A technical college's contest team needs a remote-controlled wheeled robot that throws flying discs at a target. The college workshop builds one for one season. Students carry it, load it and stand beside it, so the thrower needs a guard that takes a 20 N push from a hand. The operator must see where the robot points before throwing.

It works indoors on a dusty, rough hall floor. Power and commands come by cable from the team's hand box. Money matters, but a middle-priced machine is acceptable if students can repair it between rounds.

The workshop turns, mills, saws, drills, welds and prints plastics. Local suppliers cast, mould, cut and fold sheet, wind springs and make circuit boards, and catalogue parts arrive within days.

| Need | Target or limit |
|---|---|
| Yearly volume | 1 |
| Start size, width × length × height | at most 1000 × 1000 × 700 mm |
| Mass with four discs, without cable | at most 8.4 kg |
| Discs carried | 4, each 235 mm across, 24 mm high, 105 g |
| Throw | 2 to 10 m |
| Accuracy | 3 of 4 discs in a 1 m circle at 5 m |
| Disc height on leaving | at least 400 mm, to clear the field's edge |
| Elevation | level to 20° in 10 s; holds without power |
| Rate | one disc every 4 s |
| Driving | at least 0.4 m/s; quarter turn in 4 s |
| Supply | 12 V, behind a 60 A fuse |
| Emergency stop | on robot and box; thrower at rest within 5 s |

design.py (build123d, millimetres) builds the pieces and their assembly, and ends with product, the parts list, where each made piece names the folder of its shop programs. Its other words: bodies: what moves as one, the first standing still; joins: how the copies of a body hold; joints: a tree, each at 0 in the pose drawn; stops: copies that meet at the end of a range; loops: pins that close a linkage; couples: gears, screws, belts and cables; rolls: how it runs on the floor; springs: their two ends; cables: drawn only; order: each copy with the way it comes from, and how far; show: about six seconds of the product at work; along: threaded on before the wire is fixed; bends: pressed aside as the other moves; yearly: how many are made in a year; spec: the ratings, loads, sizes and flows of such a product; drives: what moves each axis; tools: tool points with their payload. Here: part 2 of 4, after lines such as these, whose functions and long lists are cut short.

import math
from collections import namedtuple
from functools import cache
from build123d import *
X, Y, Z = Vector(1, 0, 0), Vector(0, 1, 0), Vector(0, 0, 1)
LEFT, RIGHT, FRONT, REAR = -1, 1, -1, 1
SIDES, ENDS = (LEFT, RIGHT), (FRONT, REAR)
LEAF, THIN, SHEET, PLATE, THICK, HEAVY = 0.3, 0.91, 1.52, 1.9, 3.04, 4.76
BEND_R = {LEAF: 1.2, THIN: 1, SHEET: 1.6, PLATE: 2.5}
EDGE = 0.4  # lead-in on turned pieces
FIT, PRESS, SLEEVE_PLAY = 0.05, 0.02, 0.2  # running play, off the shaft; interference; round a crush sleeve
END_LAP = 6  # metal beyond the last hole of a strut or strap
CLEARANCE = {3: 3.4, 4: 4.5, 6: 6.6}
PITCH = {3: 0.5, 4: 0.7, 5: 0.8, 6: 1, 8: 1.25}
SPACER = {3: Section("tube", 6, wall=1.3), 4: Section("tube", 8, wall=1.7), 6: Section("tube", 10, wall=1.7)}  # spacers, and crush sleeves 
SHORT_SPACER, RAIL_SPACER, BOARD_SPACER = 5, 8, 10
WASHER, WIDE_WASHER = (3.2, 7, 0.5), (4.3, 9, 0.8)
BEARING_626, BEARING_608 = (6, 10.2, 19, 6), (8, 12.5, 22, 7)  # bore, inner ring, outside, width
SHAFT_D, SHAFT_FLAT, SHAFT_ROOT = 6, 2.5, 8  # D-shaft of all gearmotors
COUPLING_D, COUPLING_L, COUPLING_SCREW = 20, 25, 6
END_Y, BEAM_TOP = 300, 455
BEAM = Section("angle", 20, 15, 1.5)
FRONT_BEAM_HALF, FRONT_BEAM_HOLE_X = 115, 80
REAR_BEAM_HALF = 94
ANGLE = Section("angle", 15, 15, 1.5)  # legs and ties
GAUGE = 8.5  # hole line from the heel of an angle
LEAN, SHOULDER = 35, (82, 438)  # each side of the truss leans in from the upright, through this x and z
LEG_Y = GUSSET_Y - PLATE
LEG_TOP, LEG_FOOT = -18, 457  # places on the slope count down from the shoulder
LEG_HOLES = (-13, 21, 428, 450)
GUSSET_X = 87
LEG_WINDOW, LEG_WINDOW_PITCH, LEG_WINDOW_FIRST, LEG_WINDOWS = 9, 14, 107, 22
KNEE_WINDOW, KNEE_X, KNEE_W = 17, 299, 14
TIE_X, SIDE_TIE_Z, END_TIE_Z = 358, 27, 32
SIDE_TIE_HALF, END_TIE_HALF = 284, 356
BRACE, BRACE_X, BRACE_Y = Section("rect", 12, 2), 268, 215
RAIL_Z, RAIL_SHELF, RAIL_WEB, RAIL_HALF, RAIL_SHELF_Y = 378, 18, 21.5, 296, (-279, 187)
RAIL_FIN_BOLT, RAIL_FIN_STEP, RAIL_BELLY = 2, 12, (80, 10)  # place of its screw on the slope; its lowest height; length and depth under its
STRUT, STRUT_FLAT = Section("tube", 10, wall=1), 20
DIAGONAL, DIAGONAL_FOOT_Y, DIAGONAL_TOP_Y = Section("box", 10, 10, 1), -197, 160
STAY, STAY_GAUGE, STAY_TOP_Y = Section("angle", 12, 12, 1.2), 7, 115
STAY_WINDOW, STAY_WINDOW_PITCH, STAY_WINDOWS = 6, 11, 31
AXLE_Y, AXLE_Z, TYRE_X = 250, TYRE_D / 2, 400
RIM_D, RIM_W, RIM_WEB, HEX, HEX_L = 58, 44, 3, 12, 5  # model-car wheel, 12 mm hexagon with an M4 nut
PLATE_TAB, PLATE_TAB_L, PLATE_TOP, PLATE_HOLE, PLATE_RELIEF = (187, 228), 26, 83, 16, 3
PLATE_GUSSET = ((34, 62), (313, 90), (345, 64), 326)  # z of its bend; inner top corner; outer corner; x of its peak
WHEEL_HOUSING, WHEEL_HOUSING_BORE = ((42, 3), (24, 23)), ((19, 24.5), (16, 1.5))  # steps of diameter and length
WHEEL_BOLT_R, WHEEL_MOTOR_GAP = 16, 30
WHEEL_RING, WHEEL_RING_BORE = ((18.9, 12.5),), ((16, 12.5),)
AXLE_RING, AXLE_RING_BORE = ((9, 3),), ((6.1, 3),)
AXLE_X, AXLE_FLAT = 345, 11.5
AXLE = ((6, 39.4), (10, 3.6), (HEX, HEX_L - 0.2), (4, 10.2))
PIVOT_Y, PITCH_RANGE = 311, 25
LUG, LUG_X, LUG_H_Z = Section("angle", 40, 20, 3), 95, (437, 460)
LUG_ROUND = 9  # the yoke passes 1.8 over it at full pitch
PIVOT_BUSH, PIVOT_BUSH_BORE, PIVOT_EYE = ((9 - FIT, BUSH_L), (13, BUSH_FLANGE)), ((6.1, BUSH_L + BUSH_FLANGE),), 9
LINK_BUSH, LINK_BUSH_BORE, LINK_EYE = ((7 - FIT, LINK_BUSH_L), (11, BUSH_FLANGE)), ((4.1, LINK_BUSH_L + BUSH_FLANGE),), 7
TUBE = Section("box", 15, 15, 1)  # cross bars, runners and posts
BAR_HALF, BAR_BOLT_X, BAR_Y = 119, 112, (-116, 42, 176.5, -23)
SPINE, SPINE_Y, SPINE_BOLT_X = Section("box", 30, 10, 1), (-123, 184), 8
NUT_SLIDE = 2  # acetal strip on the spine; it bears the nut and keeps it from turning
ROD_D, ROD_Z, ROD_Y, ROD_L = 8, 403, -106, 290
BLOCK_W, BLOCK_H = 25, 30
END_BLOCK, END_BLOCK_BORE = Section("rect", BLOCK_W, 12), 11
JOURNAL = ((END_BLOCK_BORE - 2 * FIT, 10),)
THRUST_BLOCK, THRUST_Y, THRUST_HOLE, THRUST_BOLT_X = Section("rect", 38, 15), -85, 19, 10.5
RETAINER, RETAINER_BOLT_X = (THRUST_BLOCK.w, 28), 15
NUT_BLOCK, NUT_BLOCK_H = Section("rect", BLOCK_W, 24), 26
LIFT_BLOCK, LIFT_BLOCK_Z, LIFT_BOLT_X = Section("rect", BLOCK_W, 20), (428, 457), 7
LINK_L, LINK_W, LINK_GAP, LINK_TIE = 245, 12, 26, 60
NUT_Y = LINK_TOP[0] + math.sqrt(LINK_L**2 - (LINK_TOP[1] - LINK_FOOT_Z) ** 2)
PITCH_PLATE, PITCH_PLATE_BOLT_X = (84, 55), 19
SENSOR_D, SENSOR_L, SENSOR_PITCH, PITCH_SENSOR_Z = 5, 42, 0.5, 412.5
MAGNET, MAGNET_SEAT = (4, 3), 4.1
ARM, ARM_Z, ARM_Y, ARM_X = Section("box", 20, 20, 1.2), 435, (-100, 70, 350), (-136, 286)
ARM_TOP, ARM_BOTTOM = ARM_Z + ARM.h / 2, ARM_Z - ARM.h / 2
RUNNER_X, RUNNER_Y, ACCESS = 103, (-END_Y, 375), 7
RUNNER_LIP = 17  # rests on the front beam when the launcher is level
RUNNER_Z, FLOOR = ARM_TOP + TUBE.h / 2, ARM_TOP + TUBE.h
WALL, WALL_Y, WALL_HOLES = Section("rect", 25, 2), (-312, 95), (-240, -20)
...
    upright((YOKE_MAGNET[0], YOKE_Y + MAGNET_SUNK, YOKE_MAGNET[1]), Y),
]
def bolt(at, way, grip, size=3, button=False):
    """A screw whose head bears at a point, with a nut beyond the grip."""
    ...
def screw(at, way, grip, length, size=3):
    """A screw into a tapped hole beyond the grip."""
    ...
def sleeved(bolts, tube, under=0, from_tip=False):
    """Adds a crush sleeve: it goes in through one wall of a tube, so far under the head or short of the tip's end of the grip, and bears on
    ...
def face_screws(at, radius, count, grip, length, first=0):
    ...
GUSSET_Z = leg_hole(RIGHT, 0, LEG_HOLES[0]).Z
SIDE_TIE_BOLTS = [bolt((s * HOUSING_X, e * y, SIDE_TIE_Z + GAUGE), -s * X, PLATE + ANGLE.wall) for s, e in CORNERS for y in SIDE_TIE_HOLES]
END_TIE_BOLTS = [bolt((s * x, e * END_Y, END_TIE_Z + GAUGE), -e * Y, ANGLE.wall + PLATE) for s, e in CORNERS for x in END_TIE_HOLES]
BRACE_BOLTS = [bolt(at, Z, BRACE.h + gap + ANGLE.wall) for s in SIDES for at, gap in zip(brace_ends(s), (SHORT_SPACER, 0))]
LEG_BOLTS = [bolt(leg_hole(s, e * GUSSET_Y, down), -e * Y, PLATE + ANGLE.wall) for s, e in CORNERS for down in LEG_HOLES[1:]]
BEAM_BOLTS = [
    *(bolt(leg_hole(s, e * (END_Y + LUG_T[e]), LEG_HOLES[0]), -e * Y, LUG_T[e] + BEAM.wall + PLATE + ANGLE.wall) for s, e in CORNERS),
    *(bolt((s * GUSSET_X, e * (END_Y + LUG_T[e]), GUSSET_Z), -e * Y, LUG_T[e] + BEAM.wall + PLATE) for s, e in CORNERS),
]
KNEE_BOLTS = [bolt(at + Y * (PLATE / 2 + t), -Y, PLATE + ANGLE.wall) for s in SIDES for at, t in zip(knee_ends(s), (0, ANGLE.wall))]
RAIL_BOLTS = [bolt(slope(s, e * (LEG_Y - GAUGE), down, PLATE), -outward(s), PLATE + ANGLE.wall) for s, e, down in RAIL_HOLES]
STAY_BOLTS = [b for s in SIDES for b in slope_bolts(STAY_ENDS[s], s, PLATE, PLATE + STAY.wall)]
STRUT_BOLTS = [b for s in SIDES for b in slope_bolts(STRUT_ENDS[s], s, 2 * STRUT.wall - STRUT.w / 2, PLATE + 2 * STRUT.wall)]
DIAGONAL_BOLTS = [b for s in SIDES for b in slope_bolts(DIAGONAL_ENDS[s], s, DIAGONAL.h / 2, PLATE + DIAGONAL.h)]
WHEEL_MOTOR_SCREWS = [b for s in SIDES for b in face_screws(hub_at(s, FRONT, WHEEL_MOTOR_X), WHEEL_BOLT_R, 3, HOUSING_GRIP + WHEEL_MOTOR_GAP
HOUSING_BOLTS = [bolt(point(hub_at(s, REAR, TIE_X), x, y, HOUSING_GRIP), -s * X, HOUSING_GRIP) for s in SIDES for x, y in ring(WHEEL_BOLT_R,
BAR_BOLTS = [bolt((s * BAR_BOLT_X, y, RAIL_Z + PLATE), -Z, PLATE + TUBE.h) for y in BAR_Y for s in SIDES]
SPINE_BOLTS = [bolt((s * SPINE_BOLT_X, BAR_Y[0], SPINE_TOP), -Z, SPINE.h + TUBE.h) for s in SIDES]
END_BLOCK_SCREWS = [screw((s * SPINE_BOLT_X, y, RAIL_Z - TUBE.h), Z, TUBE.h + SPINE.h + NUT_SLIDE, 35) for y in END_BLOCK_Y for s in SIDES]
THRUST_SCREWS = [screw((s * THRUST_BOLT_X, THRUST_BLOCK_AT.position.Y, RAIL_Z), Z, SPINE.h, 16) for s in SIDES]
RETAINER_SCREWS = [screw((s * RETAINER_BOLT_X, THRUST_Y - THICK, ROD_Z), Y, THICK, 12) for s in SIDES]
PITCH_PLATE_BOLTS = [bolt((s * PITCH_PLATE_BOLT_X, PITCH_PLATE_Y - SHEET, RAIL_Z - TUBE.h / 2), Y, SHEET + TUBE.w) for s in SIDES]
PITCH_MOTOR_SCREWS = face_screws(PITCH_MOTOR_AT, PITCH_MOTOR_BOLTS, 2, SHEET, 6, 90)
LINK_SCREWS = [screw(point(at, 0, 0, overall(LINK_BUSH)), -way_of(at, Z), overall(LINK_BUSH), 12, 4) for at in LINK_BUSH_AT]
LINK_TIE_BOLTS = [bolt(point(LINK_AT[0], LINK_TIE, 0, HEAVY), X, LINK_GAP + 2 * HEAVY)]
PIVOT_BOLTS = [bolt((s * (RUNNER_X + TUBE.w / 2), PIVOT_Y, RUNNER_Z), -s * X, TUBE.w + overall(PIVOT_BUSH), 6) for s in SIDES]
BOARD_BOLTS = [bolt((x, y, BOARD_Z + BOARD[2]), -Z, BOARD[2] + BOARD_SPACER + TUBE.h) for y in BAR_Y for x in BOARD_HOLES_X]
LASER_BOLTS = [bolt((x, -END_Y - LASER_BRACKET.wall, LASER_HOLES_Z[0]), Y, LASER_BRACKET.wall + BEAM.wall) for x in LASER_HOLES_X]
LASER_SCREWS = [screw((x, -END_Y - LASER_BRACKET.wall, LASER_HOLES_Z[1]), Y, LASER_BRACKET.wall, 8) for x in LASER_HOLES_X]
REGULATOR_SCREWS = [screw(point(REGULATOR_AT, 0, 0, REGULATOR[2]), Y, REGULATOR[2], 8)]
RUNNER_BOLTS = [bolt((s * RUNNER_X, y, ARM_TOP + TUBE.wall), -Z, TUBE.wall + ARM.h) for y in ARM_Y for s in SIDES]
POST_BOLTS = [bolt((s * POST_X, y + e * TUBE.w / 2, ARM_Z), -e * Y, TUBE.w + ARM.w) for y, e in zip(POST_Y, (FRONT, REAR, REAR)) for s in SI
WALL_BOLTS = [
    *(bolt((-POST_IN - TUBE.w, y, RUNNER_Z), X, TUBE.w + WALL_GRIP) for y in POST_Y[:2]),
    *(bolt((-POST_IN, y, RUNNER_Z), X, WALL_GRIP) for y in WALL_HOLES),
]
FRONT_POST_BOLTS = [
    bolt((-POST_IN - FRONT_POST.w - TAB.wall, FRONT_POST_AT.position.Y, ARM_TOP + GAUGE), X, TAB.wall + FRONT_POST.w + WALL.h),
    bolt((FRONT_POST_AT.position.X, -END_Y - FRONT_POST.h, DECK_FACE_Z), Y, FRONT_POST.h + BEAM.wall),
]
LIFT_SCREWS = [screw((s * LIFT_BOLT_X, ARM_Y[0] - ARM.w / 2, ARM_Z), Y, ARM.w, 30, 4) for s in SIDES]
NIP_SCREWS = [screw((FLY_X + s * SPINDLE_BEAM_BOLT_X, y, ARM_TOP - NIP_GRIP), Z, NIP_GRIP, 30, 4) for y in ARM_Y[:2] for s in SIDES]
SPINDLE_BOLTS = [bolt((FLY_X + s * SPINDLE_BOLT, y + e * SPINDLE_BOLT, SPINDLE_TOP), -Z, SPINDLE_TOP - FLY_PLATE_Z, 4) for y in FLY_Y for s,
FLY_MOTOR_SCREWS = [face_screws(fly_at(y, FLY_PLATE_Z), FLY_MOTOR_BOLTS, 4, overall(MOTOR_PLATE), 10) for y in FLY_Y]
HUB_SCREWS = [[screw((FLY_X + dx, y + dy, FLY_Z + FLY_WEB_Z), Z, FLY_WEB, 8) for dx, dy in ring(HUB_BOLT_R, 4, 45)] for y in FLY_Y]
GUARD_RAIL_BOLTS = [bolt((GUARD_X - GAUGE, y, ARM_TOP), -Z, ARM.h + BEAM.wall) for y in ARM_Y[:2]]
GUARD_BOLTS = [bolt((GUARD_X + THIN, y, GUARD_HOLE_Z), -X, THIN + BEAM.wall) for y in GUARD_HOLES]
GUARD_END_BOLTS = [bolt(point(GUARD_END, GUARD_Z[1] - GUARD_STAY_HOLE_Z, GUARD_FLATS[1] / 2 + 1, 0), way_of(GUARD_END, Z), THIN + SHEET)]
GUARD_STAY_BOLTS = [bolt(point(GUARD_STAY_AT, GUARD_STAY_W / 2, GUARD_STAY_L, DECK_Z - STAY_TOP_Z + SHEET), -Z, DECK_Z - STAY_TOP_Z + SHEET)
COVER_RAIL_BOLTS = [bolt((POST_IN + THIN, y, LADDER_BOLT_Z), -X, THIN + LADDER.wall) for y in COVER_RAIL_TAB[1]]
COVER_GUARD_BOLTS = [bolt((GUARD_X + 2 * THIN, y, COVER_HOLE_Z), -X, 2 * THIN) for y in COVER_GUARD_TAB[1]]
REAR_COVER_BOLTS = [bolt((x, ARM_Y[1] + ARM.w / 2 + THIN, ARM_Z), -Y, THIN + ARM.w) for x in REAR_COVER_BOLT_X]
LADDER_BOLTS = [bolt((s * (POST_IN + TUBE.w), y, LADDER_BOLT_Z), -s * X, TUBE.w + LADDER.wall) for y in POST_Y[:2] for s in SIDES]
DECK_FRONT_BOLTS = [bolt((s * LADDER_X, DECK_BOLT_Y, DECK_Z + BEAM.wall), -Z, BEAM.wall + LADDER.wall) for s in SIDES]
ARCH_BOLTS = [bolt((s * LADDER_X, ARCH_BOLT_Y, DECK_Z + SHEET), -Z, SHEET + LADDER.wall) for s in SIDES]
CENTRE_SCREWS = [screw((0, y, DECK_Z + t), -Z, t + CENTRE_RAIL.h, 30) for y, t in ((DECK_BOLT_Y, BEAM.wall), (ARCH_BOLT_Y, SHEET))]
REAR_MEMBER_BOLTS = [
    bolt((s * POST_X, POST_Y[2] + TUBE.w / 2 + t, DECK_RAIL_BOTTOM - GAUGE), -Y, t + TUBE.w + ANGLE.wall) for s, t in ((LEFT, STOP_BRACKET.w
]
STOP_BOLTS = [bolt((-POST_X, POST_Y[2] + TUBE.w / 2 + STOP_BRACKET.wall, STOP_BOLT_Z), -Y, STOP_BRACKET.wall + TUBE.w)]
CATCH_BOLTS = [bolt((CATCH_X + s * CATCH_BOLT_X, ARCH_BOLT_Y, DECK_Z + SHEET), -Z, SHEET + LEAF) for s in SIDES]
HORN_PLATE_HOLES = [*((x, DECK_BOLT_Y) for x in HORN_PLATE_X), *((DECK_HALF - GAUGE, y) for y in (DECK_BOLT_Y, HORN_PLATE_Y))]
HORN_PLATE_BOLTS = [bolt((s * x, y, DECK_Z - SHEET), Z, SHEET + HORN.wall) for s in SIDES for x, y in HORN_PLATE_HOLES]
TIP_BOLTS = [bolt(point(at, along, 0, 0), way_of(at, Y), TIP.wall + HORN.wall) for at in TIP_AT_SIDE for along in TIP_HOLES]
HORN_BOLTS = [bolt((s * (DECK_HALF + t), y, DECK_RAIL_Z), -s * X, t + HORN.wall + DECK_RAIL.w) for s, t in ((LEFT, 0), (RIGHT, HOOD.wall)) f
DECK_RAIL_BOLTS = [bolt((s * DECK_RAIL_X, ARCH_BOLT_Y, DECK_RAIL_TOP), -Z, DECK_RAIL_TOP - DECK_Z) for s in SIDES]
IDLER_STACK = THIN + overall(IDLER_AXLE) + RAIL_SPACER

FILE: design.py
IDLER_BOLTS = [bolt(point(at, 0, 0, THIN), -Z, IDLER_STACK + DECK_RAIL.h + ANGLE.wall) for at in KEEPER_AT]
JOCKEY_BOLTS = [bolt((DECK_HALF + HOOD.wall, *JOCKEY_AT), -X, HOOD.wall + BOARD_SPACER + overall(IDLER_AXLE) + WASHER[2])]
DRUM_STAY_BOLTS = [bolt((s * DRUM_STAY_BOLT_X, ARCH_Y - SHEET, DRUM_BOLT_Z), Y, 2 * SHEET) for s in SIDES]
# button heads inside the drum, so that no disc hangs on them
DRUM_BOLTS = [bolt(drum_point(a, DRUM_BOLT_Z), (-Y).rotate(Axis.Z, a), THIN + SHEET, button=True) for a in DRUM_BOLT_ANGLES]

PILLAR_SCREWS = [screw((x, -END_Y, DECK_FACE_Z), Y, BEAM.wall, 8) for x in PILLAR_X]
BOW_SCREWS = [screw((x + PILLAR_HOLE_X, PILLAR_Y - t, PILLAR_HOLE_Z), Y, t, 8 if t else 6) for x, t in zip(PILLAR_X, (0, SHEET, SHEET))]
BUSH_SCREWS = [screw((x - PILLAR_HOLE_X, WINCH_Y, WINCH_Z + WINCH_BUSH / 2 + 16), -Z, 1, 16) for x in PILLAR_X]
FEED_FOOT_BOLTS = [bolt((x, -END_Y, DECK_FACE_Z), Y, BEAM.wall + PLATE) for x in FEED_FOOT_HOLES]
FEED_MOTOR_SCREWS = face_screws(feed_at(FEED_FACE_X), FEED_MOTOR_BOLTS, 2, PLATE, 6, 90)
CAGE_BOLTS = [bolt(point(feed_at(FEED_FACE_X), x, y, PLATE), -X, 2 * PLATE + FEED_MOTOR[0][1]) for x, y in ring(CAGE_R, 3)]
SLIDER_SCREWS = [screw((s * DECK_RAIL_X + k * SLIDER_BOLT[0], YOKE_Y + HEAVY, SLIDER_BOLT[1]), -Y, HEAVY, 16) for s in SIDES for k in SIDES]
CORD_SCREWS = [
    screw((s * DECK_RAIL_X, YOKE_Y - SLIDER_L / 2 + e * TENSIONER_BOLT_Y, SLIDER_TOP + TENSIONER.h), -Z, TENSIONER.h, 16) for s in SIDES for e in ENDS
]
SKID_SCREWS = [screw((s * SKID_X + k * SKID_BOLT_X, YOKE_Y - NOSE.wall, YOKE_Z), Y, NOSE.wall + HEAVY, 16) for s in SIDES for k in SIDES]

# crush sleeves wherever a screw passes through a tube
DIAGONAL_BOLTS = sleeved(DIAGONAL_BOLTS, DIAGONAL)
BAR_BOLTS, PITCH_PLATE_BOLTS, BOARD_BOLTS = (sleeved(bolts, TUBE, from_tip=True) for bolts in (BAR_BOLTS, PITCH_PLATE_BOLTS, BOARD_BOLTS))
SPINE_BOLTS = sleeved(sleeved(SPINE_BOLTS, SPINE), TUBE, from_tip=True)
END_BLOCK_SCREWS = sleeved(sleeved(END_BLOCK_SCREWS, TUBE), SPINE, NUT_SLIDE, from_tip=True)
THRUST_SCREWS = sleeved(THRUST_SCREWS, SPINE)
PIVOT_BOLTS, LADDER_BOLTS = (sleeved(bolts, TUBE) for bolts in (PIVOT_BOLTS, LADDER_BOLTS))
REAR_MEMBER_BOLTS = sleeved(REAR_MEMBER_BOLTS[:1], TUBE, STOP_BRACKET.wall) + sleeved(REAR_MEMBER_BOLTS[1:], TUBE)
STOP_BOLTS, NIP_SCREWS = sleeved(STOP_BOLTS, TUBE, STOP_BRACKET.wall), sleeved(NIP_SCREWS, ARM, from_tip=True)
RUNNER_BOLTS, POST_BOLTS = (sleeved(bolts, ARM, from_tip=True) for bolts in (RUNNER_BOLTS, sleeved(POST_BOLTS, TUBE)))
WALL_BOLTS = sleeved(sleeved(WALL_BOLTS[:2], TUBE) + WALL_BOLTS[2:], TUBE, from_tip=True)
FRONT_POST_BOLTS = sleeved(FRONT_POST_BOLTS[:1], FRONT_POST, TAB.wall) + sleeved(FRONT_POST_BOLTS[1:], FRONT_POST)
LIFT_SCREWS, GUARD_RAIL_BOLTS = (sleeved(bolts, ARM) for bolts in (LIFT_SCREWS, GUARD_RAIL_BOLTS))
REAR_COVER_BOLTS = sleeved(REAR_COVER_BOLTS, ARM, THIN)
CENTRE_SCREWS = sleeved(CENTRE_SCREWS, CENTRE_RAIL, from_tip=True)
HORN_BOLTS = sleeved(HORN_BOLTS[:2], DECK_RAIL, HORN.wall) + sleeved(HORN_BOLTS[2:], DECK_RAIL, from_tip=True)
DECK_RAIL_BOLTS, IDLER_BOLTS = sleeved(DECK_RAIL_BOLTS, DECK_RAIL), sleeved(IDLER_BOLTS, DECK_RAIL, IDLER_STACK)

BOLTS = [
    *SIDE_TIE_BOLTS, *END_TIE_BOLTS, *BRACE_BOLTS, *LEG_BOLTS, *BEAM_BOLTS, *KNEE_BOLTS, *RAIL_BOLTS, *STAY_BOLTS, *STRUT_BOLTS, *DIAGONAL_BOLTS,
    *WHEEL_MOTOR_SCREWS, *HOUSING_BOLTS, *BAR_BOLTS, *SPINE_BOLTS, *END_BLOCK_SCREWS, *THRUST_SCREWS, *RETAINER_SCREWS, *PITCH_PLATE_BOLTS,
    *PITCH_MOTOR_SCREWS, *LINK_SCREWS, *LINK_TIE_BOLTS, *PIVOT_BOLTS, *BOARD_BOLTS, *STOP_BOLTS, *LASER_BOLTS, *LASER_SCREWS, *REGULATOR_SCREWS,
    *RUNNER_BOLTS, *POST_BOLTS, *WALL_BOLTS, *FRONT_POST_BOLTS, *LIFT_SCREWS, *NIP_SCREWS, *SPINDLE_BOLTS,
    *sum(FLY_MOTOR_SCREWS + HUB_SCREWS, []), *GUARD_RAIL_BOLTS, *GUARD_BOLTS, *GUARD_END_BOLTS, *GUARD_STAY_BOLTS,
    *COVER_RAIL_BOLTS, *COVER_GUARD_BOLTS, *REAR_COVER_BOLTS,
    *LADDER_BOLTS, *DECK_FRONT_BOLTS, *ARCH_BOLTS, *CENTRE_SCREWS, *REAR_MEMBER_BOLTS, *HORN_PLATE_BOLTS, *TIP_BOLTS, *HORN_BOLTS,
    *DECK_RAIL_BOLTS, *IDLER_BOLTS, *JOCKEY_BOLTS, *DRUM_STAY_BOLTS, *DRUM_BOLTS, *CATCH_BOLTS, *PILLAR_SCREWS, *BOW_SCREWS, *BUSH_SCREWS,
    *FEED_FOOT_BOLTS, *FEED_MOTOR_SCREWS, *CAGE_BOLTS, *SLIDER_SCREWS, *CORD_SCREWS, *SKID_SCREWS,
]
SLEEVES = [sleeve for b in BOLTS for sleeve in b.sleeves]


def on_bolts(bolts, depth):
    """Places of spacers and washers that begin so far under the heads."""
    return [upright(b.at + b.way * depth, b.way) for b in bolts]


# ================================================================ features
BASED = (Align.CENTER, Align.CENTER, Align.MIN)


def profile(section):
    """The section of a length of stock: an angle has its heel, a channel its back at the origin."""
    kind, w, h, wall = section
    with BuildSketch(mode=Mode.PRIVATE) as shape:
        if kind in ("round", "tube"):
            Circle(w / 2)
        else:
            align = {"angle": Align.MIN, "channel": (Align.CENTER, Align.MIN)}.get(kind, Align.CENTER)
            Rectangle(w, h, align=align)
        if kind == "tube":
            Circle(w / 2 - wall, mode=Mode.SUBTRACT)
        elif wall:
            with Locations({"angle": (wall, wall), "channel": (0, wall)}.get(kind, (0, 0))):
                Rectangle(w - (wall if kind == "angle" else 2 * wall), h - 2 * wall * (kind == "box"), align=align, mode=Mode.SUBTRACT)
    return shape.sketch


def drill(at, start, way, d, depth):
    """A hole given in the product, in the piece that lies at that place."""
    with Locations(at.inverse() * upright(start, way)):
        Cylinder(d / 2, depth, align=BASED, mode=Mode.SUBTRACT)


def clear(at, bolts):
    """Clearance holes for the bolts that pass through the piece."""
    for d, grip in sorted({(CLEARANCE[b.size], b.grip) for b in bolts}):
        with Locations([at.inverse() * upright(b.at - b.way * EDGE, b.way) for b in bolts if (CLEARANCE[b.size], b.grip) == (d, grip)]):
            Cylinder(d / 2, grip + 2 * EDGE, align=BASED, mode=Mode.SUBTRACT)


def clear_tube(at, bolts):
    """Clearance holes, opened out in one wall for the crush sleeves."""
    clear(at, bolts)
    for sleeve in (sleeve for b in bolts for sleeve in b.sleeves):
        drill(at, sleeve.at, sleeve.way, SPACER[sleeve.size].w + SLEEVE_PLAY, sleeve.long / 2)


def seat(at, start, way, d, depth):
    """A bore with a lead-in at its mouth."""
    drill(at, start, way, d, depth)
    with Locations(at.inverse() * upright(start, way)):
        Cone(d / 2 + EDGE, d / 2 - EDGE, 2 * EDGE, align=BASED, mode=Mode.SUBTRACT)


def tap(at, screws, through=0):
    """Tapped holes for the screws that end in the piece: blind with the drill's run-out, or through a thickness."""
    for b in screws:
        start, pitch = b.at + b.way * b.grip, PITCH[b.size]
        depth = through or math.ceil(b.length - b.grip + 1.5 * pitch)
        drill(at, start, b.way, b.size, depth)
        if not through:
            drill(at, start, b.way, b.size - pitch, depth + 2 * pitch)


def contour(steps, inside=False):
    """Radius and z along a stepped shaft or bore, with a lead-in on each edge that stands out."""
    way = -1 if inside else 1
    radii, z, points = [d / 2 for d, _ in steps], 0, []
    for k, (r, (_, long)) in enumerate(zip(radii, steps)):
        before, after = (not 0 <= n < len(steps) or way * (r - radii[n]) > 2 * EDGE for n in (k - 1, k + 1))
        points += [(r - way * EDGE, z), (r, z + EDGE)] if before else [(r, z)]
        z += long
        points += [(r, z - EDGE), (r - way * EDGE, z)] if after else [(r, z)]
    return list(dict.fromkeys(points))


def half_section(steps, bore=()):
    """What a turned piece is revolved from."""
    inner = contour(bore, inside=True) if bore else [(0, 0), (0, overall(steps))]
    with BuildSketch(Plane.XZ, mode=Mode.PRIVATE) as shape:
        Polygon(*contour(steps), *inner[::-1], align=None)
    return shape.sketch


def bend(plane, start, end, angle, thickness, radius=None):
    """Adds the bend along an edge of a sheet, and gives the plane of the flange beyond it."""
    flange, edge, axis = fold(plane, start, end, angle, thickness, radius or BEND_R[thickness])
    span = math.dist(start, end)
    face = edge * Face(Wire.make_polygon([(0, 0, 0), (span, 0, 0), (span, 0, thickness), (0, 0, thickness)]))
    revolve(face, Axis(edge.from_local_coords((0, 0, axis)), edge.x_dir * math.copysign(1, angle)), abs(angle))
    return flange


def rounded(corners, radius):
    """A sheet's outline round the given hole centres."""
    with BuildSketch(mode=Mode.PRIVATE) as shape:
        Polygon(*corners, align=None)
        offset(amount=radius)
    return shape.sketch


def flat(at, where):
    """A point of the product in the plane of the piece at that place."""
    return tuple(point(at.inverse(), *where))[:2]


def gear_outline(teeth):
    """Involute teeth of 20 degrees; one points along x."""
    pitch = MODULE * teeth / 2
    base, root, tip = pitch * math.cos(math.radians(20)), pitch - 1.25 * MODULE, pitch + MODULE
    roll = lambda r: math.tan(math.acos(base / r)) - math.acos(base / r)
    half = lambda r: (math.pi * MODULE - 2 * BACKLASH) / (4 * pitch) + roll(pitch) - roll(max(r, base))
    radii = [root + (tip - root) * k / 4 for k in range(5)]
    polar = lambda r, a: (r * math.cos(a), r * math.sin(a))
    with BuildSketch(mode=Mode.PRIVATE) as shape:
        with BuildLine():
            for k in range(teeth):
                a, step = 2 * math.pi * k / teeth, 2 * math.pi / teeth
                Spline(*[polar(r, a - half(r)) for r in radii])
                Line(polar(tip, a - half(tip)), polar(tip, a + half(tip)))
                Spline(*[polar(r, a + half(r)) for r in radii[::-1]])
                Line(polar(root, a + half(root)), polar(root, a + step - half(root)))
        make_face()
    return shape.sketch


def set_screw_hole(z, d, radius):
    """A tapped hole from the bore out along x."""
    drill(Location(), (0, 0, z), X, d, radius + 1)


# ================================================================ truss
def make_front_beam():
    with BuildPart() as beam:
        extrude(profile(BEAM), FRONT_BEAM_HALF, both=True)
        clear(FRONT_BEAM_AT, BEAM_BOLTS + LASER_BOLTS)
        drill(FRONT_BEAM_AT, (FRONT_BEAM_HOLE_X, GAUGE - END_Y, BEAM_TOP), -Z, CLEARANCE[3], BEAM.wall)
    return beam.part


def make_rear_beam():
    with BuildPart() as beam:
        extrude(profile(BEAM), REAR_BEAM_HALF, both=True)
        clear(REAR_BEAM_AT, BEAM_BOLTS)
    return beam.part


def make_leg(side, end, windows=LEG_WINDOWS):
    at = LEG_AT[side, end]
    along = lambda k: side * end * (mid((LEG_TOP, LEG_FOOT)) - LEG_WINDOW_FIRST - k * LEG_WINDOW_PITCH)
    with BuildPart() as leg:
        extrude(profile(ANGLE), (LEG_FOOT - LEG_TOP) / 2, both=True)
        clear(at, BEAM_BOLTS + LEG_BOLTS + RAIL_BOLTS + KNEE_BOLTS)
        if windows:
            with BuildSketch(Plane.XZ):
                with Locations([(GAUGE, along(k)) for k in range(windows) if k != KNEE_WINDOW]):
                    Circle(LEG_WINDOW / 2)
            with BuildSketch(Plane.YZ):
                with Locations([(GAUGE, along(k + 0.5)) for k in range(windows)]):
                    Circle(LEG_WINDOW / 2)
            extrude(amount=ANGLE.wall, both=True, mode=Mode.SUBTRACT)
    return leg.part


def make_plain_leg():
    return make_leg(LEFT, FRONT, windows=0)


def make_right_rear_leg():
    return make_leg(RIGHT, REAR)


def make_pierced_leg():
    return make_leg(LEFT, REAR)


def make_leg_gusset():
    at = GUSSET_AT[1]
    holes = [*(leg_hole(RIGHT, 0, down) for down in LEG_HOLES[:2]), Vector(GUSSET_X, 0, GUSSET_Z)]
    with BuildPart() as gusset:
        extrude(rounded([flat(at, hole) for hole in holes], END_LAP), PLATE / 2, both=True)
        clear(at, BEAM_BOLTS + LEG_BOLTS)
    return gusset.part


def make_wheel_plate():
    """Carries a wheel, and joins side tie, end tie, leg and struts at the left front and right rear."""
    (low, high), (inner_x, peak_z), (outer_x, outer_z), peak_x = PLATE_GUSSET
    radius = BEND_R[PLATE]
    end, bottom, top = LEG_Y - radius - AXLE_Y, SIDE_TIE_Z - AXLE_Z, PLATE_TOP - AXLE_Z
    tab = [y - AXLE_Y for y in PLATE_TAB]
    lean = math.radians(LEAN)
    root = SHOULDER[1] - (TIE_X - SHOULDER[0]) / math.tan(lean) - radius * math.tan(lean / 2) - AXLE_Z
    notch = tab[1] + PLATE_RELIEF
    with BuildPart() as plate:
        with BuildSketch():
            Polygon((tab[0], bottom), (end, bottom), (end, high - AXLE_Z), (PLATE_HOLE, top), (-PLATE_HOLE, top), (notch, 0),
                    (notch, root - PLATE), (tab[1], root - PLATE), (tab[1], root), (tab[0], root), align=None)
            Circle(PLATE_HOLE / 2, mode=Mode.SUBTRACT)
        extrude(amount=PLATE)
        with BuildSketch(bend(Plane.XY, (tab[0], root), (tab[1], root), -LEAN, PLATE)):
            Rectangle(extent(tab), PLATE_TAB_L, align=Align.MIN)
        extrude(amount=PLATE)
        with BuildSketch(bend(Plane.XY, (end, high - AXLE_Z), (end, low - AXLE_Z), -90, PLATE)):
            corners = [(TIE_X - radius, high), (TIE_X - radius, low), (inner_x, low), (inner_x, peak_z), (peak_x, peak_z), (outer_x, outer_z)]
            Polygon(*[(high - z, TIE_X - radius - x) for x, z in corners], align=None)
        extrude(amount=PLATE)
        clear(WHEEL_PLATE_AT[LEFT, FRONT], SIDE_TIE_BOLTS + END_TIE_BOLTS + LEG_BOLTS + STRUT_BOLTS + DIAGONAL_BOLTS + WHEEL_MOTOR_SCREWS)
    return plate.part


def make_mirrored_wheel_plate():
    with BuildPart() as plate:
        add(mirror(make_wheel_plate(), Plane.XY, mode=Mode.PRIVATE))
    return plate.part


def make_side_tie(side):
    with BuildPart() as tie:
        extrude(profile(ANGLE), SIDE_TIE_HALF, both=True)
        clear(SIDE_TIE_AT[side], SIDE_TIE_BOLTS + BRACE_BOLTS)
    return tie.part


def make_left_tie():
    return make_side_tie(LEFT)


def make_right_tie():
    return make_side_tie(RIGHT)


def make_end_tie(end):
    with BuildPart() as tie:
        extrude(profile(ANGLE), END_TIE_HALF, both=True)
        clear(END_TIE_AT[end], END_TIE_BOLTS + BRACE_BOLTS + KNEE_BOLTS)
    return tie.part


def make_front_tie():
    return make_end_tie(FRONT)


def make_rear_tie():
    return make_end_tie(REAR)


def span(ends):
    return (ends[1] - ends[0]).length


def make_corner_brace():
    with BuildPart() as brace:
        extrude(profile(BRACE), span(brace_ends(LEFT)) / 2 + END_LAP, both=True)
        clear(BRACE_AT[0], BRACE_BOLTS)
    return brace.part


def make_knee_strap():
    with BuildPart() as strap:
        with BuildSketch():
            SlotOverall(span(knee_ends(LEFT)) + KNEE_W - 1, KNEE_W - 1)
        extrude(amount=PLATE / 2, both=True)
        clear(KNEE_AT[0], KNEE_BOLTS)
    return strap.part


def make_side_rail(side):
    """Its web lies on the legs and takes the struts; its shelf carries the cross bars; its fin takes the pull of the pitch pivot."""
    at, (front, rear), (belly, deep) = SIDE_RAIL_AT[side], RAIL_SHELF_Y, RAIL_BELLY
    ends = sorted((-side * y, 0) for y in RAIL_SHELF_Y)
    with BuildPart() as rail:
        with BuildSketch():
            with Locations((-side * mid(RAIL_SHELF_Y), 0)):
                Rectangle(extent(RAIL_SHELF_Y), RAIL_SHELF, align=(Align.CENTER, Align.MAX))
        extrude(amount=PLATE)
        web = bend(Plane.XY, *ends, LEAN - 90, PLATE)
        top, fin = flat(at * web.location, slope(side, 0, RAIL_FIN_BOLT - END_LAP))[1], rear + PLATE_RELIEF
        corners = [
            (front, 0), (rear, 0), (rear, PLATE), (fin, PLATE), (fin, -RAIL_FIN_STEP), (RAIL_HALF - ANGLE.w, top), (RAIL_HALF, top), (RAIL_HALF, RAIL_WEB),
            (fin + belly / 2, RAIL_WEB), (fin + belly / 4, RAIL_WEB + deep), (fin - belly / 4, RAIL_WEB + deep), (fin - belly / 2, RAIL_WEB),
            (-RAIL_HALF, RAIL_WEB), (-RAIL_HALF, PLATE), (front, PLATE),
        ]
        with BuildSketch(web):
            Polygon(*[(-side * y - ends[0][0], down) for y, down in corners[::-side]], align=None)
        extrude(amount=PLATE)
        clear(at, RAIL_BOLTS + STAY_BOLTS + STRUT_BOLTS + DIAGONAL_BOLTS + BAR_BOLTS)
        if side == LEFT:
            drill(at, SOCKET_AT.position + outward(LEFT), -outward(LEFT), SOCKET_THREAD + 4 * FIT, PLATE + 2)
    return rail.part


def make_left_side_rail():
    return make_side_rail(LEFT)


def make_right_side_rail():
    return make_side_rail(RIGHT)


def make_strut(side):
    """A tube whose ends are pressed shut, flush with the side that lies on the truss."""
    d, wall = STRUT.w, STRUT.wall
    half, wide = span(STRUT_ENDS[side]) / 2 + END_LAP, math.pi * (d - wall) / 2 + wall
    round_to, shut_from = half - STRUT_FLAT - 1.2 * d, half - STRUT_FLAT
    with BuildPart() as strut:
        extrude(profile(STRUT), round_to)
        for inset, mode in ((0, Mode.ADD), (wall - FIT, Mode.SUBTRACT)):
            with BuildSketch(Plane.XY.offset(round_to)):
                SlotOverall(d - 2 * inset + FIT, d - 2 * inset)
            with BuildSketch(Plane.XY.offset(shut_from)):
                with Locations((0, wall - d / 2)):
                    SlotOverall(wide - 2 * inset, 2 * (wall - inset))
            loft(mode=mode)
        with BuildSketch(Plane.XY.offset(shut_from)):
            with Locations((0, wall - d / 2)):
                SlotOverall(wide, 2 * wall)
        extrude(amount=STRUT_FLAT)
        mirror(about=Plane.XY)
        clear(STRUT_AT[side], STRUT_BOLTS)
    return strut.part


def make_short_strut():
    return make_strut(LEFT)


def make_long_strut():
    return make_strut(RIGHT)


def make_diagonal():
    with BuildPart() as diagonal:
        extrude(profile(DIAGONAL), span(DIAGONAL_ENDS[LEFT]) / 2 + END_LAP, both=True)
        clear_tube(DIAGONAL_AT[LEFT], DIAGONAL_BOLTS)
    return diagonal.part


def make_rear_stay():
    with BuildPart() as stay:
        extrude(profile(STAY), span(STAY_ENDS[LEFT]) / 2 + END_LAP, both=True)
        clear(STAY_AT[LEFT], STAY_BOLTS)
        for plane, count in ((Plane.XZ, STAY_WINDOWS), (Plane.YZ, STAY_WINDOWS + 1)):
            with BuildSketch(plane):
                with Locations((STAY_GAUGE, 0)):
                    with GridLocations(0, STAY_WINDOW_PITCH, 1, count):
                        Circle(STAY_WINDOW / 2)
        extrude(amount=STAY.wall, both=True, mode=Mode.SUBTRACT)
    return stay.part


def make_spacer(long, size=3):
    with BuildPart() as spacer:
        extrude(profile(SPACER[size]), long)
    return spacer.part


def make_short_spacer():
    return make_spacer(SHORT_SPACER)


def make_rail_spacer():
    return make_spacer(RAIL_SPACER)


def make_board_spacer():
    return make_spacer(BOARD_SPACER)


def make_stay_spacer():
    return make_spacer(GUARD_STAY_GAP)


def make_link_spacer():
    return make_spacer(LINK_GAP)


def make_long_spacer():
    return make_spacer(WHEEL_MOTOR_GAP)


def make_sleeve(tube, size=3):
    return make_spacer(tube.h - tube.wall, size)


def make_short_sleeve():
    return make_sleeve(SPINE)


def make_rail_sleeve():
    return make_sleeve(DECK_RAIL)


def make_tube_sleeve():
    return make_sleeve(TUBE)


def make_arm_sleeve():
    return make_sleeve(ARM)


def make_wide_arm_sleeve():
    return make_sleeve(ARM, 4)


def make_pivot_sleeve():
    return make_sleeve(TUBE, 6)


def make_turned(steps, bore=()):
    with BuildPart() as piece:
        revolve(half_section(steps, bore), Axis.Z)
    return piece.part


# ================================================================ road wheels
def make_wheel_housing():
    with BuildPart() as housing:
        revolve(half_section(WHEEL_HOUSING, WHEEL_HOUSING_BORE), Axis.Z)
        clear(hub_at(LEFT, REAR, HOUSING_X), HOUSING_BOLTS)
    return housing.part


def make_wheel_ring():
    return make_turned(WHEEL_RING, WHEEL_RING_BORE)


def make_axle_ring():
    return make_turned(AXLE_RING, AXLE_RING_BORE)

def make_axle():
    """Turned from hexagon bar; the flat takes the set screw of the coupling or collar."""
    with BuildPart() as axle:
        revolve(half_section(AXLE), Axis.Z)
        with BuildSketch(Plane.XY.offset(overall(AXLE[:2]))):
            RegularPolygon(HEX / 2, 6, major_radius=False)
        extrude(amount=AXLE[2][1])
        with Locations((SHAFT_FLAT, 0, 0)):
            Box(SHAFT_D, SHAFT_D, AXLE_FLAT, align=(Align.MIN, Align.CENTER, Align.MIN), mode=Mode.SUBTRACT)
    return axle.part


# ================================================================ pitch drive
def make_cross_bar(k):
    with BuildPart() as bar:
        extrude(profile(TUBE), BAR_HALF, both=True)
        clear_tube(BAR_AT[k], BAR_BOLTS + SPINE_BOLTS + END_BLOCK_SCREWS + PITCH_PLATE_BOLTS + BOARD_BOLTS)
    return bar.part


def make_front_bar():
    return make_cross_bar(0)


def make_middle_bar():
    return make_cross_bar(1)


def make_rear_bar():
    return make_cross_bar(2)


def make_board_bar():
    return make_cross_bar(3)


def make_spine():
    with BuildPart() as spine:
        extrude(profile(SPINE), extent(SPINE_Y) / 2, both=True)
        clear_tube(SPINE_AT, SPINE_BOLTS + END_BLOCK_SCREWS + THRUST_SCREWS)
    return spine.part


def make_end_block():
    """Stops the nut and holds a limit sensor; the rear one is the bearing of the screw's journal."""
    at = END_BLOCK_AT[0]
    face = BAR_Y[1] - END_BLOCK.h / 2
    with BuildPart() as block:
        extrude(profile(END_BLOCK), BLOCK_H - NUT_SLIDE)
        seat(at, (0, face, ROD_Z), Y, END_BLOCK_BORE, END_BLOCK.h)
        drill(at, (0, face, PITCH_SENSOR_Z), Y, SENSOR_D, END_BLOCK.h)
        tap(at, END_BLOCK_SCREWS[:2])
    return block.part


def make_thrust_block():
    _, _, outside, wide = BEARING_608
    with BuildPart() as block:
        extrude(profile(THRUST_BLOCK), BLOCK_H)
        seat(THRUST_BLOCK_AT, (0, THRUST_Y, ROD_Z), Y, outside - PRESS, wide)
        drill(THRUST_BLOCK_AT, (0, THRUST_Y, ROD_Z), Y, THRUST_HOLE, THRUST_BLOCK.h)
        tap(THRUST_BLOCK_AT, THRUST_SCREWS)
        tap(THRUST_BLOCK_AT, RETAINER_SCREWS, through=THRUST_BLOCK.h)
    return block.part


def make_retainer():
    """Shuts the thrust bearing in, and takes the screw's push when the launcher is driven down."""
    with BuildPart() as plate:
        with BuildSketch():
            RectangleRounded(*RETAINER, 3)
            Circle(THRUST_HOLE / 2, mode=Mode.SUBTRACT)
        extrude(amount=THICK)
        clear(RETAINER_AT, RETAINER_SCREWS)
    return plate.part


def make_journal():
    """Screwed on to the end of the lead screw with thread lock."""
    return make_turned(JOURNAL, ((ROD_D, overall(JOURNAL)),))


def make_nut_slide():
    with BuildPart() as strip:
        with BuildSketch():
            Rectangle(BLOCK_W, extent(END_BLOCK_Y) + END_BLOCK.h)
        extrude(amount=NUT_SLIDE)
        clear(NUT_SLIDE_AT, END_BLOCK_SCREWS)
    return strip.part


def make_nut_block():
    with BuildPart() as block:
        extrude(profile(NUT_BLOCK), NUT_BLOCK_H)
        drill(NUT_BLOCK_AT, (0, NUT_Y - NUT_BLOCK.h / 2, ROD_Z), Y, ROD_D, NUT_BLOCK.h)
        drill(NUT_BLOCK_AT, MAGNET_AT[0].position, Y, MAGNET_SEAT, NUT_BLOCK.h)
        tap(NUT_BLOCK_AT, LINK_SCREWS[2:])
    return block.part


def make_lift_block():
    with BuildPart() as block:
        extrude(profile(LIFT_BLOCK), extent(LIFT_BLOCK_Z))
        tap(LIFT_BLOCK_AT, LINK_SCREWS[:2] + LIFT_SCREWS)
    return block.part


def make_lift_link():
    with BuildPart() as link:
        with BuildSketch():
            with Locations((LINK_L / 2, 0)):
                SlotCenterToCenter(LINK_L, LINK_W)
        extrude(amount=HEAVY)
        for x in (0, LINK_L):
            seat(Location(), (x, 0, HEAVY), -Z, LINK_EYE, HEAVY)
        clear(LINK_AT[0], LINK_TIE_BOLTS)
    return link.part


def make_link_bush():
    return make_turned(LINK_BUSH, LINK_BUSH_BORE)


def make_pivot_bush():
    return make_turned(PIVOT_BUSH, PIVOT_BUSH_BORE)


def make_pivot_lug(side):
    with BuildPart() as lug:
        extrude(profile(LUG), extent(LUG_H_Z) / 2, both=True)
        corner = point(LUG_AT[side].inverse(), side * LUG_X, END_Y + LUG.h, LUG_H_Z[1])
        fillet(lug.edges().filter_by(Axis.X).sort_by_distance(corner)[0], LUG_ROUND)
        clear(LUG_AT[side], BEAM_BOLTS)
        seat(LUG_AT[side], (side * (LUG_X - LUG.wall), PIVOT_Y, RUNNER_Z), side * X, PIVOT_EYE, LUG.wall)
    return lug.part


def make_left_lug():
    return make_pivot_lug(LEFT)


def make_right_lug():
    return make_pivot_lug(RIGHT)


def make_pitch_plate():
    with BuildPart() as plate:
        with BuildSketch():
            RectangleRounded(*PITCH_PLATE, 3, align=(Align.CENTER, Align.MIN))
            with Locations(flat(PITCH_PLATE_AT, PITCH_MOTOR_AT.position)):
                Circle(MOTOR_BOSS[0] / 2 + 2 * FIT, mode=Mode.SUBTRACT)
        extrude(amount=SHEET)
        clear(PITCH_PLATE_AT, PITCH_PLATE_BOLTS + PITCH_MOTOR_SCREWS)
    return plate.part


# ================================================================ laser and electrics
def make_laser_bracket():
    with BuildPart() as bracket:
        extrude(profile(LASER_BRACKET), extent(LASER_BRACKET_Z) / 2, both=True)
        clear(LASER_BRACKET_AT, LASER_BOLTS + LASER_SCREWS)
    return bracket.part


def make_laser_block():
    at = LASER_BLOCK_AT
    with BuildPart() as block:
        extrude(profile(LASER_BLOCK), extent(LASER_BLOCK_Z))
        seat(at, (LASER_X, -END_Y, LASER_Z), Y, LASER_D + 2 * FIT, LASER_BLOCK.h)
        drill(at, (LASER_X, at.position.Y, LASER_Z), X, 4, LASER_BLOCK.w / 2)
        tap(at, LASER_SCREWS + REGULATOR_SCREWS)
    return block.part


def make_relay_board():
    with BuildPart() as board:
        Box(*BOARD, align=BASED)
        clear(BOARD_AT, BOARD_BOLTS)
    return board.part


def make_stop_bracket():
    """Holds the stop button face up, clear of all that moves."""
    with BuildPart() as bracket:
        extrude(profile(STOP_BRACKET), STOP_BRACKET_W / 2, both=True)
        clear(STOP_BRACKET_AT, REAR_MEMBER_BOLTS + STOP_BOLTS)
        drill(STOP_BRACKET_AT, STOP_AT.position, -Z, STOP_THREAD + 0.5, STOP_BRACKET.wall)
    return bracket.part


# ================================================================ launch floor
def make_arm(k):
    with BuildPart() as arm:
        extrude(profile(ARM), extent(ARM_X) / 2 if k < 2 else -ARM_X[0], both=True)
        clear_tube(ARM_AT[k], RUNNER_BOLTS + POST_BOLTS + LIFT_SCREWS + NIP_SCREWS + GUARD_RAIL_BOLTS + REAR_COVER_BOLTS)
    return arm.part


def make_front_arm():
    return make_arm(0)


def make_middle_arm():
    return make_arm(1)


def make_rear_arm():
    return make_arm(2)


def make_runner(side):
    """The disc slides on its top, so the screws' heads lie inside it."""
    with BuildPart() as runner:
        extrude(profile(TUBE), extent(RUNNER_Y) / 2, both=True)
        with Locations((0, BEAM_TOP - RUNNER_Z, -extent(RUNNER_Y) / 2)):
            Box(2 * TUBE.w, TUBE.h, RUNNER_LIP, align=(Align.CENTER, Align.MAX, Align.MIN), mode=Mode.SUBTRACT)
        clear_tube(RUNNER_AT[side], RUNNER_BOLTS + WALL_BOLTS + PIVOT_BOLTS)
        for y in ARM_Y:
            drill(RUNNER_AT[side], (side * RUNNER_X, y, FLOOR), -Z, ACCESS, TUBE.wall)
    return runner.part


def make_left_runner():
    return make_runner(LEFT)


def make_right_runner():
    return make_runner(RIGHT)


def make_reaction_rail():
    with BuildPart() as rail:
        extrude(profile(WALL), extent(WALL_Y) / 2, both=True)
        clear(WALL_AT, WALL_BOLTS + FRONT_POST_BOLTS)
    return rail.part


def make_grip_strip():
    with BuildPart() as strip:
        with BuildSketch():
            Rectangle(extent(GRIP_Y), GRIP[0])
        extrude(amount=GRIP[1])
    return strip.part


def make_post(side, k):
    with BuildPart() as post:
        extrude(profile(TUBE), (DECK_Z if k < 2 else DECK_RAIL_BOTTOM) - ARM_BOTTOM)
        clear_tube(POST_AT[side, k], POST_BOLTS + WALL_BOLTS + LADDER_BOLTS + REAR_MEMBER_BOLTS + STOP_BOLTS)
        if side == LEFT and k:
            drill(POST_AT[side, k], (-POST_X, POST_Y[k] - TUBE.w / 2, SENSOR_AT[2].position.Z), Y, SENSOR_D + 0.5, TUBE.w)
    return post.part


def make_left_fore_post():
    return make_post(LEFT, 0)


def make_right_fore_post():
    return make_post(RIGHT, 0)


def make_left_post():
    return make_post(LEFT, 1)


def make_right_post():
    return make_post(RIGHT, 1)


def make_rear_post():
    return make_post(LEFT, 2)


def make_front_post():
    with BuildPart() as post:
        extrude(profile(FRONT_POST), DECK_TOP - ARM_TOP)
        clear_tube(FRONT_POST_AT, FRONT_POST_BOLTS)
    return post.part


def make_lifting_tab():
    with BuildPart() as tab:
        extrude(profile(TAB), TAB_L, both=True)
        split(bisect_by=Plane.XY.rotated((0, TAB_MITRE, 0)))
        clear(TAB_AT, FRONT_POST_BOLTS)
    return tab.part


# ================================================================ flywheels and guard
def make_spindle_beam():
    """Hangs under two arms by screws in slots, which set each wheel's squeeze; a key reaches them from below."""
    at, (top_hole, bottom_hole), bottom = SPINDLE_BEAM_AT, SPINDLE_BEAM_HOLES, ARM_BOTTOM - SPINDLE_BEAM.h
    with BuildPart() as beam:
        extrude(profile(SPINDLE_BEAM), extent(SPINDLE_BEAM_Y) / 2, both=True)
        clear(at, SPINDLE_BOLTS)
        for y in FLY_Y:
            drill(at, (FLY_X, y, ARM_BOTTOM), -Z, top_hole, SPINDLE_BEAM.wall)
            drill(at, (FLY_X, y, bottom), Z, bottom_hole, SPINDLE_BEAM.wall)
        for b in NIP_SCREWS:
            drill(at, (b.at.X, b.at.Y, bottom), Z, NIP_ACCESS, SPINDLE_BEAM.wall)
        with BuildSketch(Plane.XZ):
            with Locations([(b.at.X - FLY_X, b.at.Y - at.position.Y) for b in NIP_SCREWS]):
                SlotCenterToCenter(2 * NIP_SET, CLEARANCE[4])
        extrude(amount=SPINDLE_BEAM.h, mode=Mode.SUBTRACT)
    return beam.part


def make_nut_strip():
    with BuildPart() as strip:
        extrude(profile(NUT_STRIP), NUT_STRIP_L / 2, both=True)
        tap(NUT_STRIP_AT[0], NIP_SCREWS[:2], through=NUT_STRIP.h)
    return strip.part


def make_spindle_housing():
    with BuildPart() as housing:
        revolve(half_section(SPINDLE_HOUSING, SPINDLE_HOUSING_BORE), Axis.Z)
        clear(fly_at(FLY_Y[0], SPIGOT_Z), SPINDLE_BOLTS)
    return housing.part


def make_bearing_cap():
    """Lies in the motor spacer, under the lower bearing's outer ring."""
    bore, outside, thick = BEARING_CAP
    with BuildPart() as cap:
        with BuildSketch():
            Circle(outside / 2)
            Circle(bore / 2, mode=Mode.SUBTRACT)
        extrude(amount=thick)
    return cap.part


def make_outer_ring():
    return make_turned(OUTER_RING, OUTER_RING_BORE)


def make_inner_ring():
    return make_turned(INNER_RING, INNER_RING_BORE)


def make_spindle():
    with BuildPart() as spindle:
        revolve(half_section(SPINDLE), Axis.Z)
        with Locations((SHAFT_FLAT, 0, 0)):
            Box(SHAFT_D, SHAFT_D, SPINDLE_FLAT, align=(Align.MIN, Align.CENTER, Align.MIN), mode=Mode.SUBTRACT)
        with BuildSketch(Plane.YZ.offset(SPINDLE[2][0] / 2 - KEY_DEPTH)):
            with Locations((0, KEY_Z - SPINDLE_Z)):
                SlotOverall(KEY_L, KEY, rotation=90)
        extrude(amount=KEY, mode=Mode.SUBTRACT)
    return spindle.part


def make_hub():
    with BuildPart() as hub:
        revolve(half_section(HUB, HUB_BORE), Axis.Z)
        Box(HUB_BORE[0][0] / 2 + KEY / 2, KEY, overall(HUB), align=(Align.MIN, Align.CENTER, Align.MIN), mode=Mode.SUBTRACT)
        tap(fly_at(FLY_Y[0], HUB_Z), HUB_SCREWS[0], through=HUB[2][1])
    return hub.part


def make_flywheel():
    with BuildPart() as wheel:
        revolve(half_section(FLYWHEEL, FLYWHEEL_BORE), Axis.Z)
        corners = wheel.edges().filter_by(GeomType.CIRCLE).filter_by_position(Axis.Z, FLY_WEB_Z, FLY_WEB_Z + FLY_WEB)
        fillet(corners.group_by(SortBy.RADIUS)[-1], FLY_BLEND)
        with BuildSketch(Plane.XZ):
            with Locations([(FLYWHEEL[0][0] / 2, z) for z in RIM_GROOVE_Z]):
                Rectangle(2 * RIM_GROOVE[1], RIM_GROOVE[0], align=(Align.CENTER, Align.MIN))
        revolve(axis=Axis.Z, mode=Mode.SUBTRACT)
        clear(fly_at(FLY_Y[0], FLY_Z), HUB_SCREWS[0])
    return wheel.part


def make_tread():
    """Cast on the primed rim and turned true on it; the wheel is then balanced on its hub to G6.3, by drilling the web from below."""
    with BuildPart() as tread:
        extrude(profile(TREAD), FLY_H)
        add(make_flywheel(), mode=Mode.SUBTRACT)
    return tread.part


def make_motor_spacer():
    """Encloses the coupling, and centres the motor plate on the housing; a key reaches the motor's set screw through the hole."""
    with BuildPart() as tube:
        revolve(half_section(MOTOR_SPACER, MOTOR_SPACER_BORE), Axis.Z)
        drill(Location(), (0, 0, FLY_COUPLING_Z + COUPLING_SCREW - MOTOR_SPACER_Z), X, ACCESS, MOTOR_SPACER[0][0])
    return tube.part


def make_motor_plate():
    with BuildPart() as plate:
        revolve(half_section(MOTOR_PLATE, MOTOR_PLATE_BORE), Axis.Z)
        clear(fly_at(FLY_Y[0], FLY_PLATE_Z), SPINDLE_BOLTS + FLY_MOTOR_SCREWS[0])
    return plate.part


def make_guard_rail():
    with BuildPart() as rail:
        extrude(profile(BEAM), extent(GUARD_RAIL_Y) / 2, both=True)
        clear(GUARD_RAIL_AT, GUARD_RAIL_BOLTS + GUARD_BOLTS)
    return rail.part


def make_guard():
    high, plane, last = extent(GUARD_Z), guard_planes()[0], 0
    with BuildPart() as guard:
        with BuildSketch(plane):
            Rectangle(high, extent(GUARD_Y), align=(Align.MIN, Align.MAX))
        extrude(amount=THIN)
        for (angle, radius), straight in zip(GUARD_ROLLS, GUARD_FLATS):
            plane, last = bend(plane, (0, last), (high, last), angle, THIN, radius), straight
            with BuildSketch(plane):
                Rectangle(high, straight, align=Align.MIN)
            extrude(amount=THIN)
        clear(GUARD_AT, GUARD_BOLTS + GUARD_END_BOLTS + COVER_GUARD_BOLTS)
    return guard.part


def make_flywheel_cover():
    """Lies over both flywheels; its tabs go up to the deck's right ladder rail and down outside the guard."""
    (inner, outer), (notch, low, high) = COVER_X, COVER_NOTCH
    half = COVER_TAB_W / 2
    with BuildPart() as cover:
        with BuildSketch():
            Polygon((inner, COVER_SIDE_Y[0]), *COVER_FRONT, (outer, COVER_SIDE_Y[1]), (outer, COVER_REAR), (inner, COVER_REAR),
                    (inner, high), (notch, high), (notch, low), (inner, low), align=None)
            fillet(vertices(), 3)
        extrude(amount=THIN)
        for y in COVER_RAIL_TAB[1]:
            with BuildSketch(bend(Plane.XY, (inner, y - half), (inner, y + half), 90, THIN)):
                Rectangle(COVER_TAB_W, COVER_RAIL_TAB[0], align=Align.MIN)
            extrude(amount=THIN)
        for y in COVER_GUARD_TAB[1]:
            with BuildSketch(bend(Plane.XY, (outer, y + half), (outer, y - half), -90, THIN)):
                Rectangle(COVER_TAB_W, COVER_GUARD_TAB[0], align=Align.MIN)
            extrude(amount=THIN)
        clear(FLY_COVER_AT, COVER_RAIL_BOLTS + COVER_GUARD_BOLTS)
    return cover.part


def make_rear_cover():
    """Stands behind the rear flywheel, on the back of the middle arm."""
    with BuildPart() as cover:
        with BuildSketch():
            RectangleRounded(extent(REAR_COVER_X), extent(REAR_COVER_Z), 3)
        extrude(amount=THIN)
        clear(REAR_COVER_AT, REAR_COVER_BOLTS)
    return cover.part


def make_guard_stay():
    with BuildPart() as stay:
        with BuildSketch():
            Rectangle(GUARD_STAY_W, GUARD_STAY_L + END_LAP, align=Align.MIN)
        extrude(amount=SHEET)
        with BuildSketch(bend(Plane.XY, (0, 0), (0, GUARD_FLATS[1]), -90, SHEET)):
            Rectangle(GUARD_FLATS[1], GUARD_STAY_TAB, align=Align.MIN)
        extrude(amount=SHEET)
        clear(GUARD_STAY_AT, GUARD_END_BOLTS + GUARD_STAY_BOLTS)
    return stay.part


# ================================================================ deck
def make_deck_front():
    with BuildPart() as member:
        extrude(profile(BEAM), DECK_HALF - HORN.h - 0.5, both=True)
        clear(DECK_FRONT_AT, DECK_FRONT_BOLTS + CENTRE_SCREWS + HORN_PLATE_BOLTS + FRONT_POST_BOLTS + PILLAR_SCREWS + FEED_FOOT_BOLTS)
    return member.part


def make_horn(side):
    at = HORN_AT[side]
    with BuildPart() as horn:
        extrude(profile(HORN), extent(HORN_Y) / 2, both=True)
        clear(at, HORN_PLATE_BOLTS + TIP_BOLTS + HORN_BOLTS)
        for y in HORN_SIDE_WINDOWS:
            drill(at, (side * DECK_HALF, y, DECK_FACE_Z), -side * X, HORN_WINDOW, HORN.wall)
        for y in HORN_TOP_WINDOWS:
            drill(at, (side * (DECK_HALF - GAUGE), y, DECK_TOP), -Z, HORN_WINDOW, HORN.wall)
    return horn.part


def make_left_horn():
    return make_horn(LEFT)


def make_right_horn():
    return make_horn(RIGHT)


def make_horn_tip():
    with BuildPart() as tip:
        extrude(profile(TIP), TIP_L / 2, both=True)
        clear(TIP_AT_SIDE[0], TIP_BOLTS)
    return tip.part


def make_horn_plate():
    at = HORN_PLATE_AT[1]
    with BuildPart() as plate:
        extrude(rounded([flat(at, (x, y, 0)) for x, y in (HORN_PLATE_HOLES[0], *HORN_PLATE_HOLES[2:])], END_LAP), SHEET / 2, both=True)
        clear(at, HORN_PLATE_BOLTS)
    return plate.part


def make_deck_rail():
    with BuildPart() as rail:
        extrude(profile(DECK_RAIL), extent(DECK_RAIL_Y) / 2, both=True)
        clear_tube(DECK_RAIL_AT[0], HORN_BOLTS + DECK_RAIL_BOLTS + IDLER_BOLTS)
    return rail.part


def make_hood():
    with BuildPart() as hood:
        extrude(profile(HOOD), HOOD_L / 2, both=True)
        clear(HOOD_AT, HORN_BOLTS + JOCKEY_BOLTS)
    return hood.part


def make_ladder_rail(side):
    at = LADDER_AT[side]
    with BuildPart() as rail:
        extrude(profile(LADDER), extent(LADDER_Y) / 2, both=True)
        clear(at, LADDER_BOLTS + DECK_FRONT_BOLTS + ARCH_BOLTS + GUARD_STAY_BOLTS + COVER_RAIL_BOLTS)
        for y in LADDER_WINDOWS:
            drill(at, (side * LADDER_X, y, DECK_Z), -Z, LADDER_WINDOW, LADDER.wall)
    return rail.part


def make_left_ladder_rail():
    return make_ladder_rail(LEFT)


def make_right_ladder_rail():
    return make_ladder_rail(RIGHT)


def make_centre_rail():
    with BuildPart() as rail:
        extrude(profile(CENTRE_RAIL), extent(CENTRE_RAIL_Y) / 2, both=True)
        clear_tube(CENTRE_RAIL_AT, CENTRE_SCREWS)
    return rail.part


def make_hold_down():
    """Keeps the disc on the runners; its rear end holds the next disc back."""
    with BuildPart() as bar:
        extrude(profile(HOLD_DOWN), extent(HOLD_DOWN_Y) / 2, both=True)
        tap(HOLD_DOWN_AT, CENTRE_SCREWS, through=HOLD_DOWN.h)
    return bar.part


def make_arch_member():
    low, high = ARCH_RISE
    with BuildPart() as member:
        with BuildSketch():
            Rectangle(2 * DECK_HALF, ARCH_FOOT, align=(Align.CENTER, Align.MAX))
        extrude(amount=SHEET)
        with BuildSketch(bend(Plane.XY, (-ARCH_HALF, 0), (ARCH_HALF, 0), 90, SHEET)):
            with BuildLine():
                Polyline((0, low), (0, 0), (2 * ARCH_HALF, 0), (2 * ARCH_HALF, low))
                ThreePointArc((2 * ARCH_HALF, low), (ARCH_HALF, high), (0, low))
            make_face()
        extrude(amount=SHEET)
        clear(ARCH_AT, ARCH_BOLTS + CENTRE_SCREWS + DECK_RAIL_BOLTS + DRUM_STAY_BOLTS + DRUM_BOLTS + CATCH_BOLTS)
    return member.part

def make_rear_member():
    with BuildPart() as member:
        extrude(profile(ANGLE), DECK_HALF, both=True)
        clear(REAR_MEMBER_AT, REAR_MEMBER_BOLTS + IDLER_BOLTS)
    return member.part


# ================================================================ magazine
def make_drum():
    """Rolled from one strip, with its seam behind and a window before the lowest discs."""
    with BuildPart() as drum:
        with BuildSketch(Plane.YZ.rotated((0, 0, DRUM_SEAM / 2))):
            with Locations((DRUM_R, 0)):
                Rectangle(THIN, DRUM_TOP - DRUM_BOTTOM, align=(Align.MAX, Align.MIN))
        revolve(axis=Axis.Z, revolution_arc=360 - DRUM_SEAM)
        for half, top in DRUM_WINDOWS:
            with BuildSketch(Plane.YZ.rotated((0, 0, 180 - half))):
                with Locations((DRUM_R, 0)):
                    Rectangle(4 * THIN, 2 * (top - DRUM_BOTTOM))
            revolve(axis=Axis.Z, revolution_arc=2 * half, mode=Mode.SUBTRACT)
        clear(DRUM_AT, DRUM_BOLTS)
    return drum.part
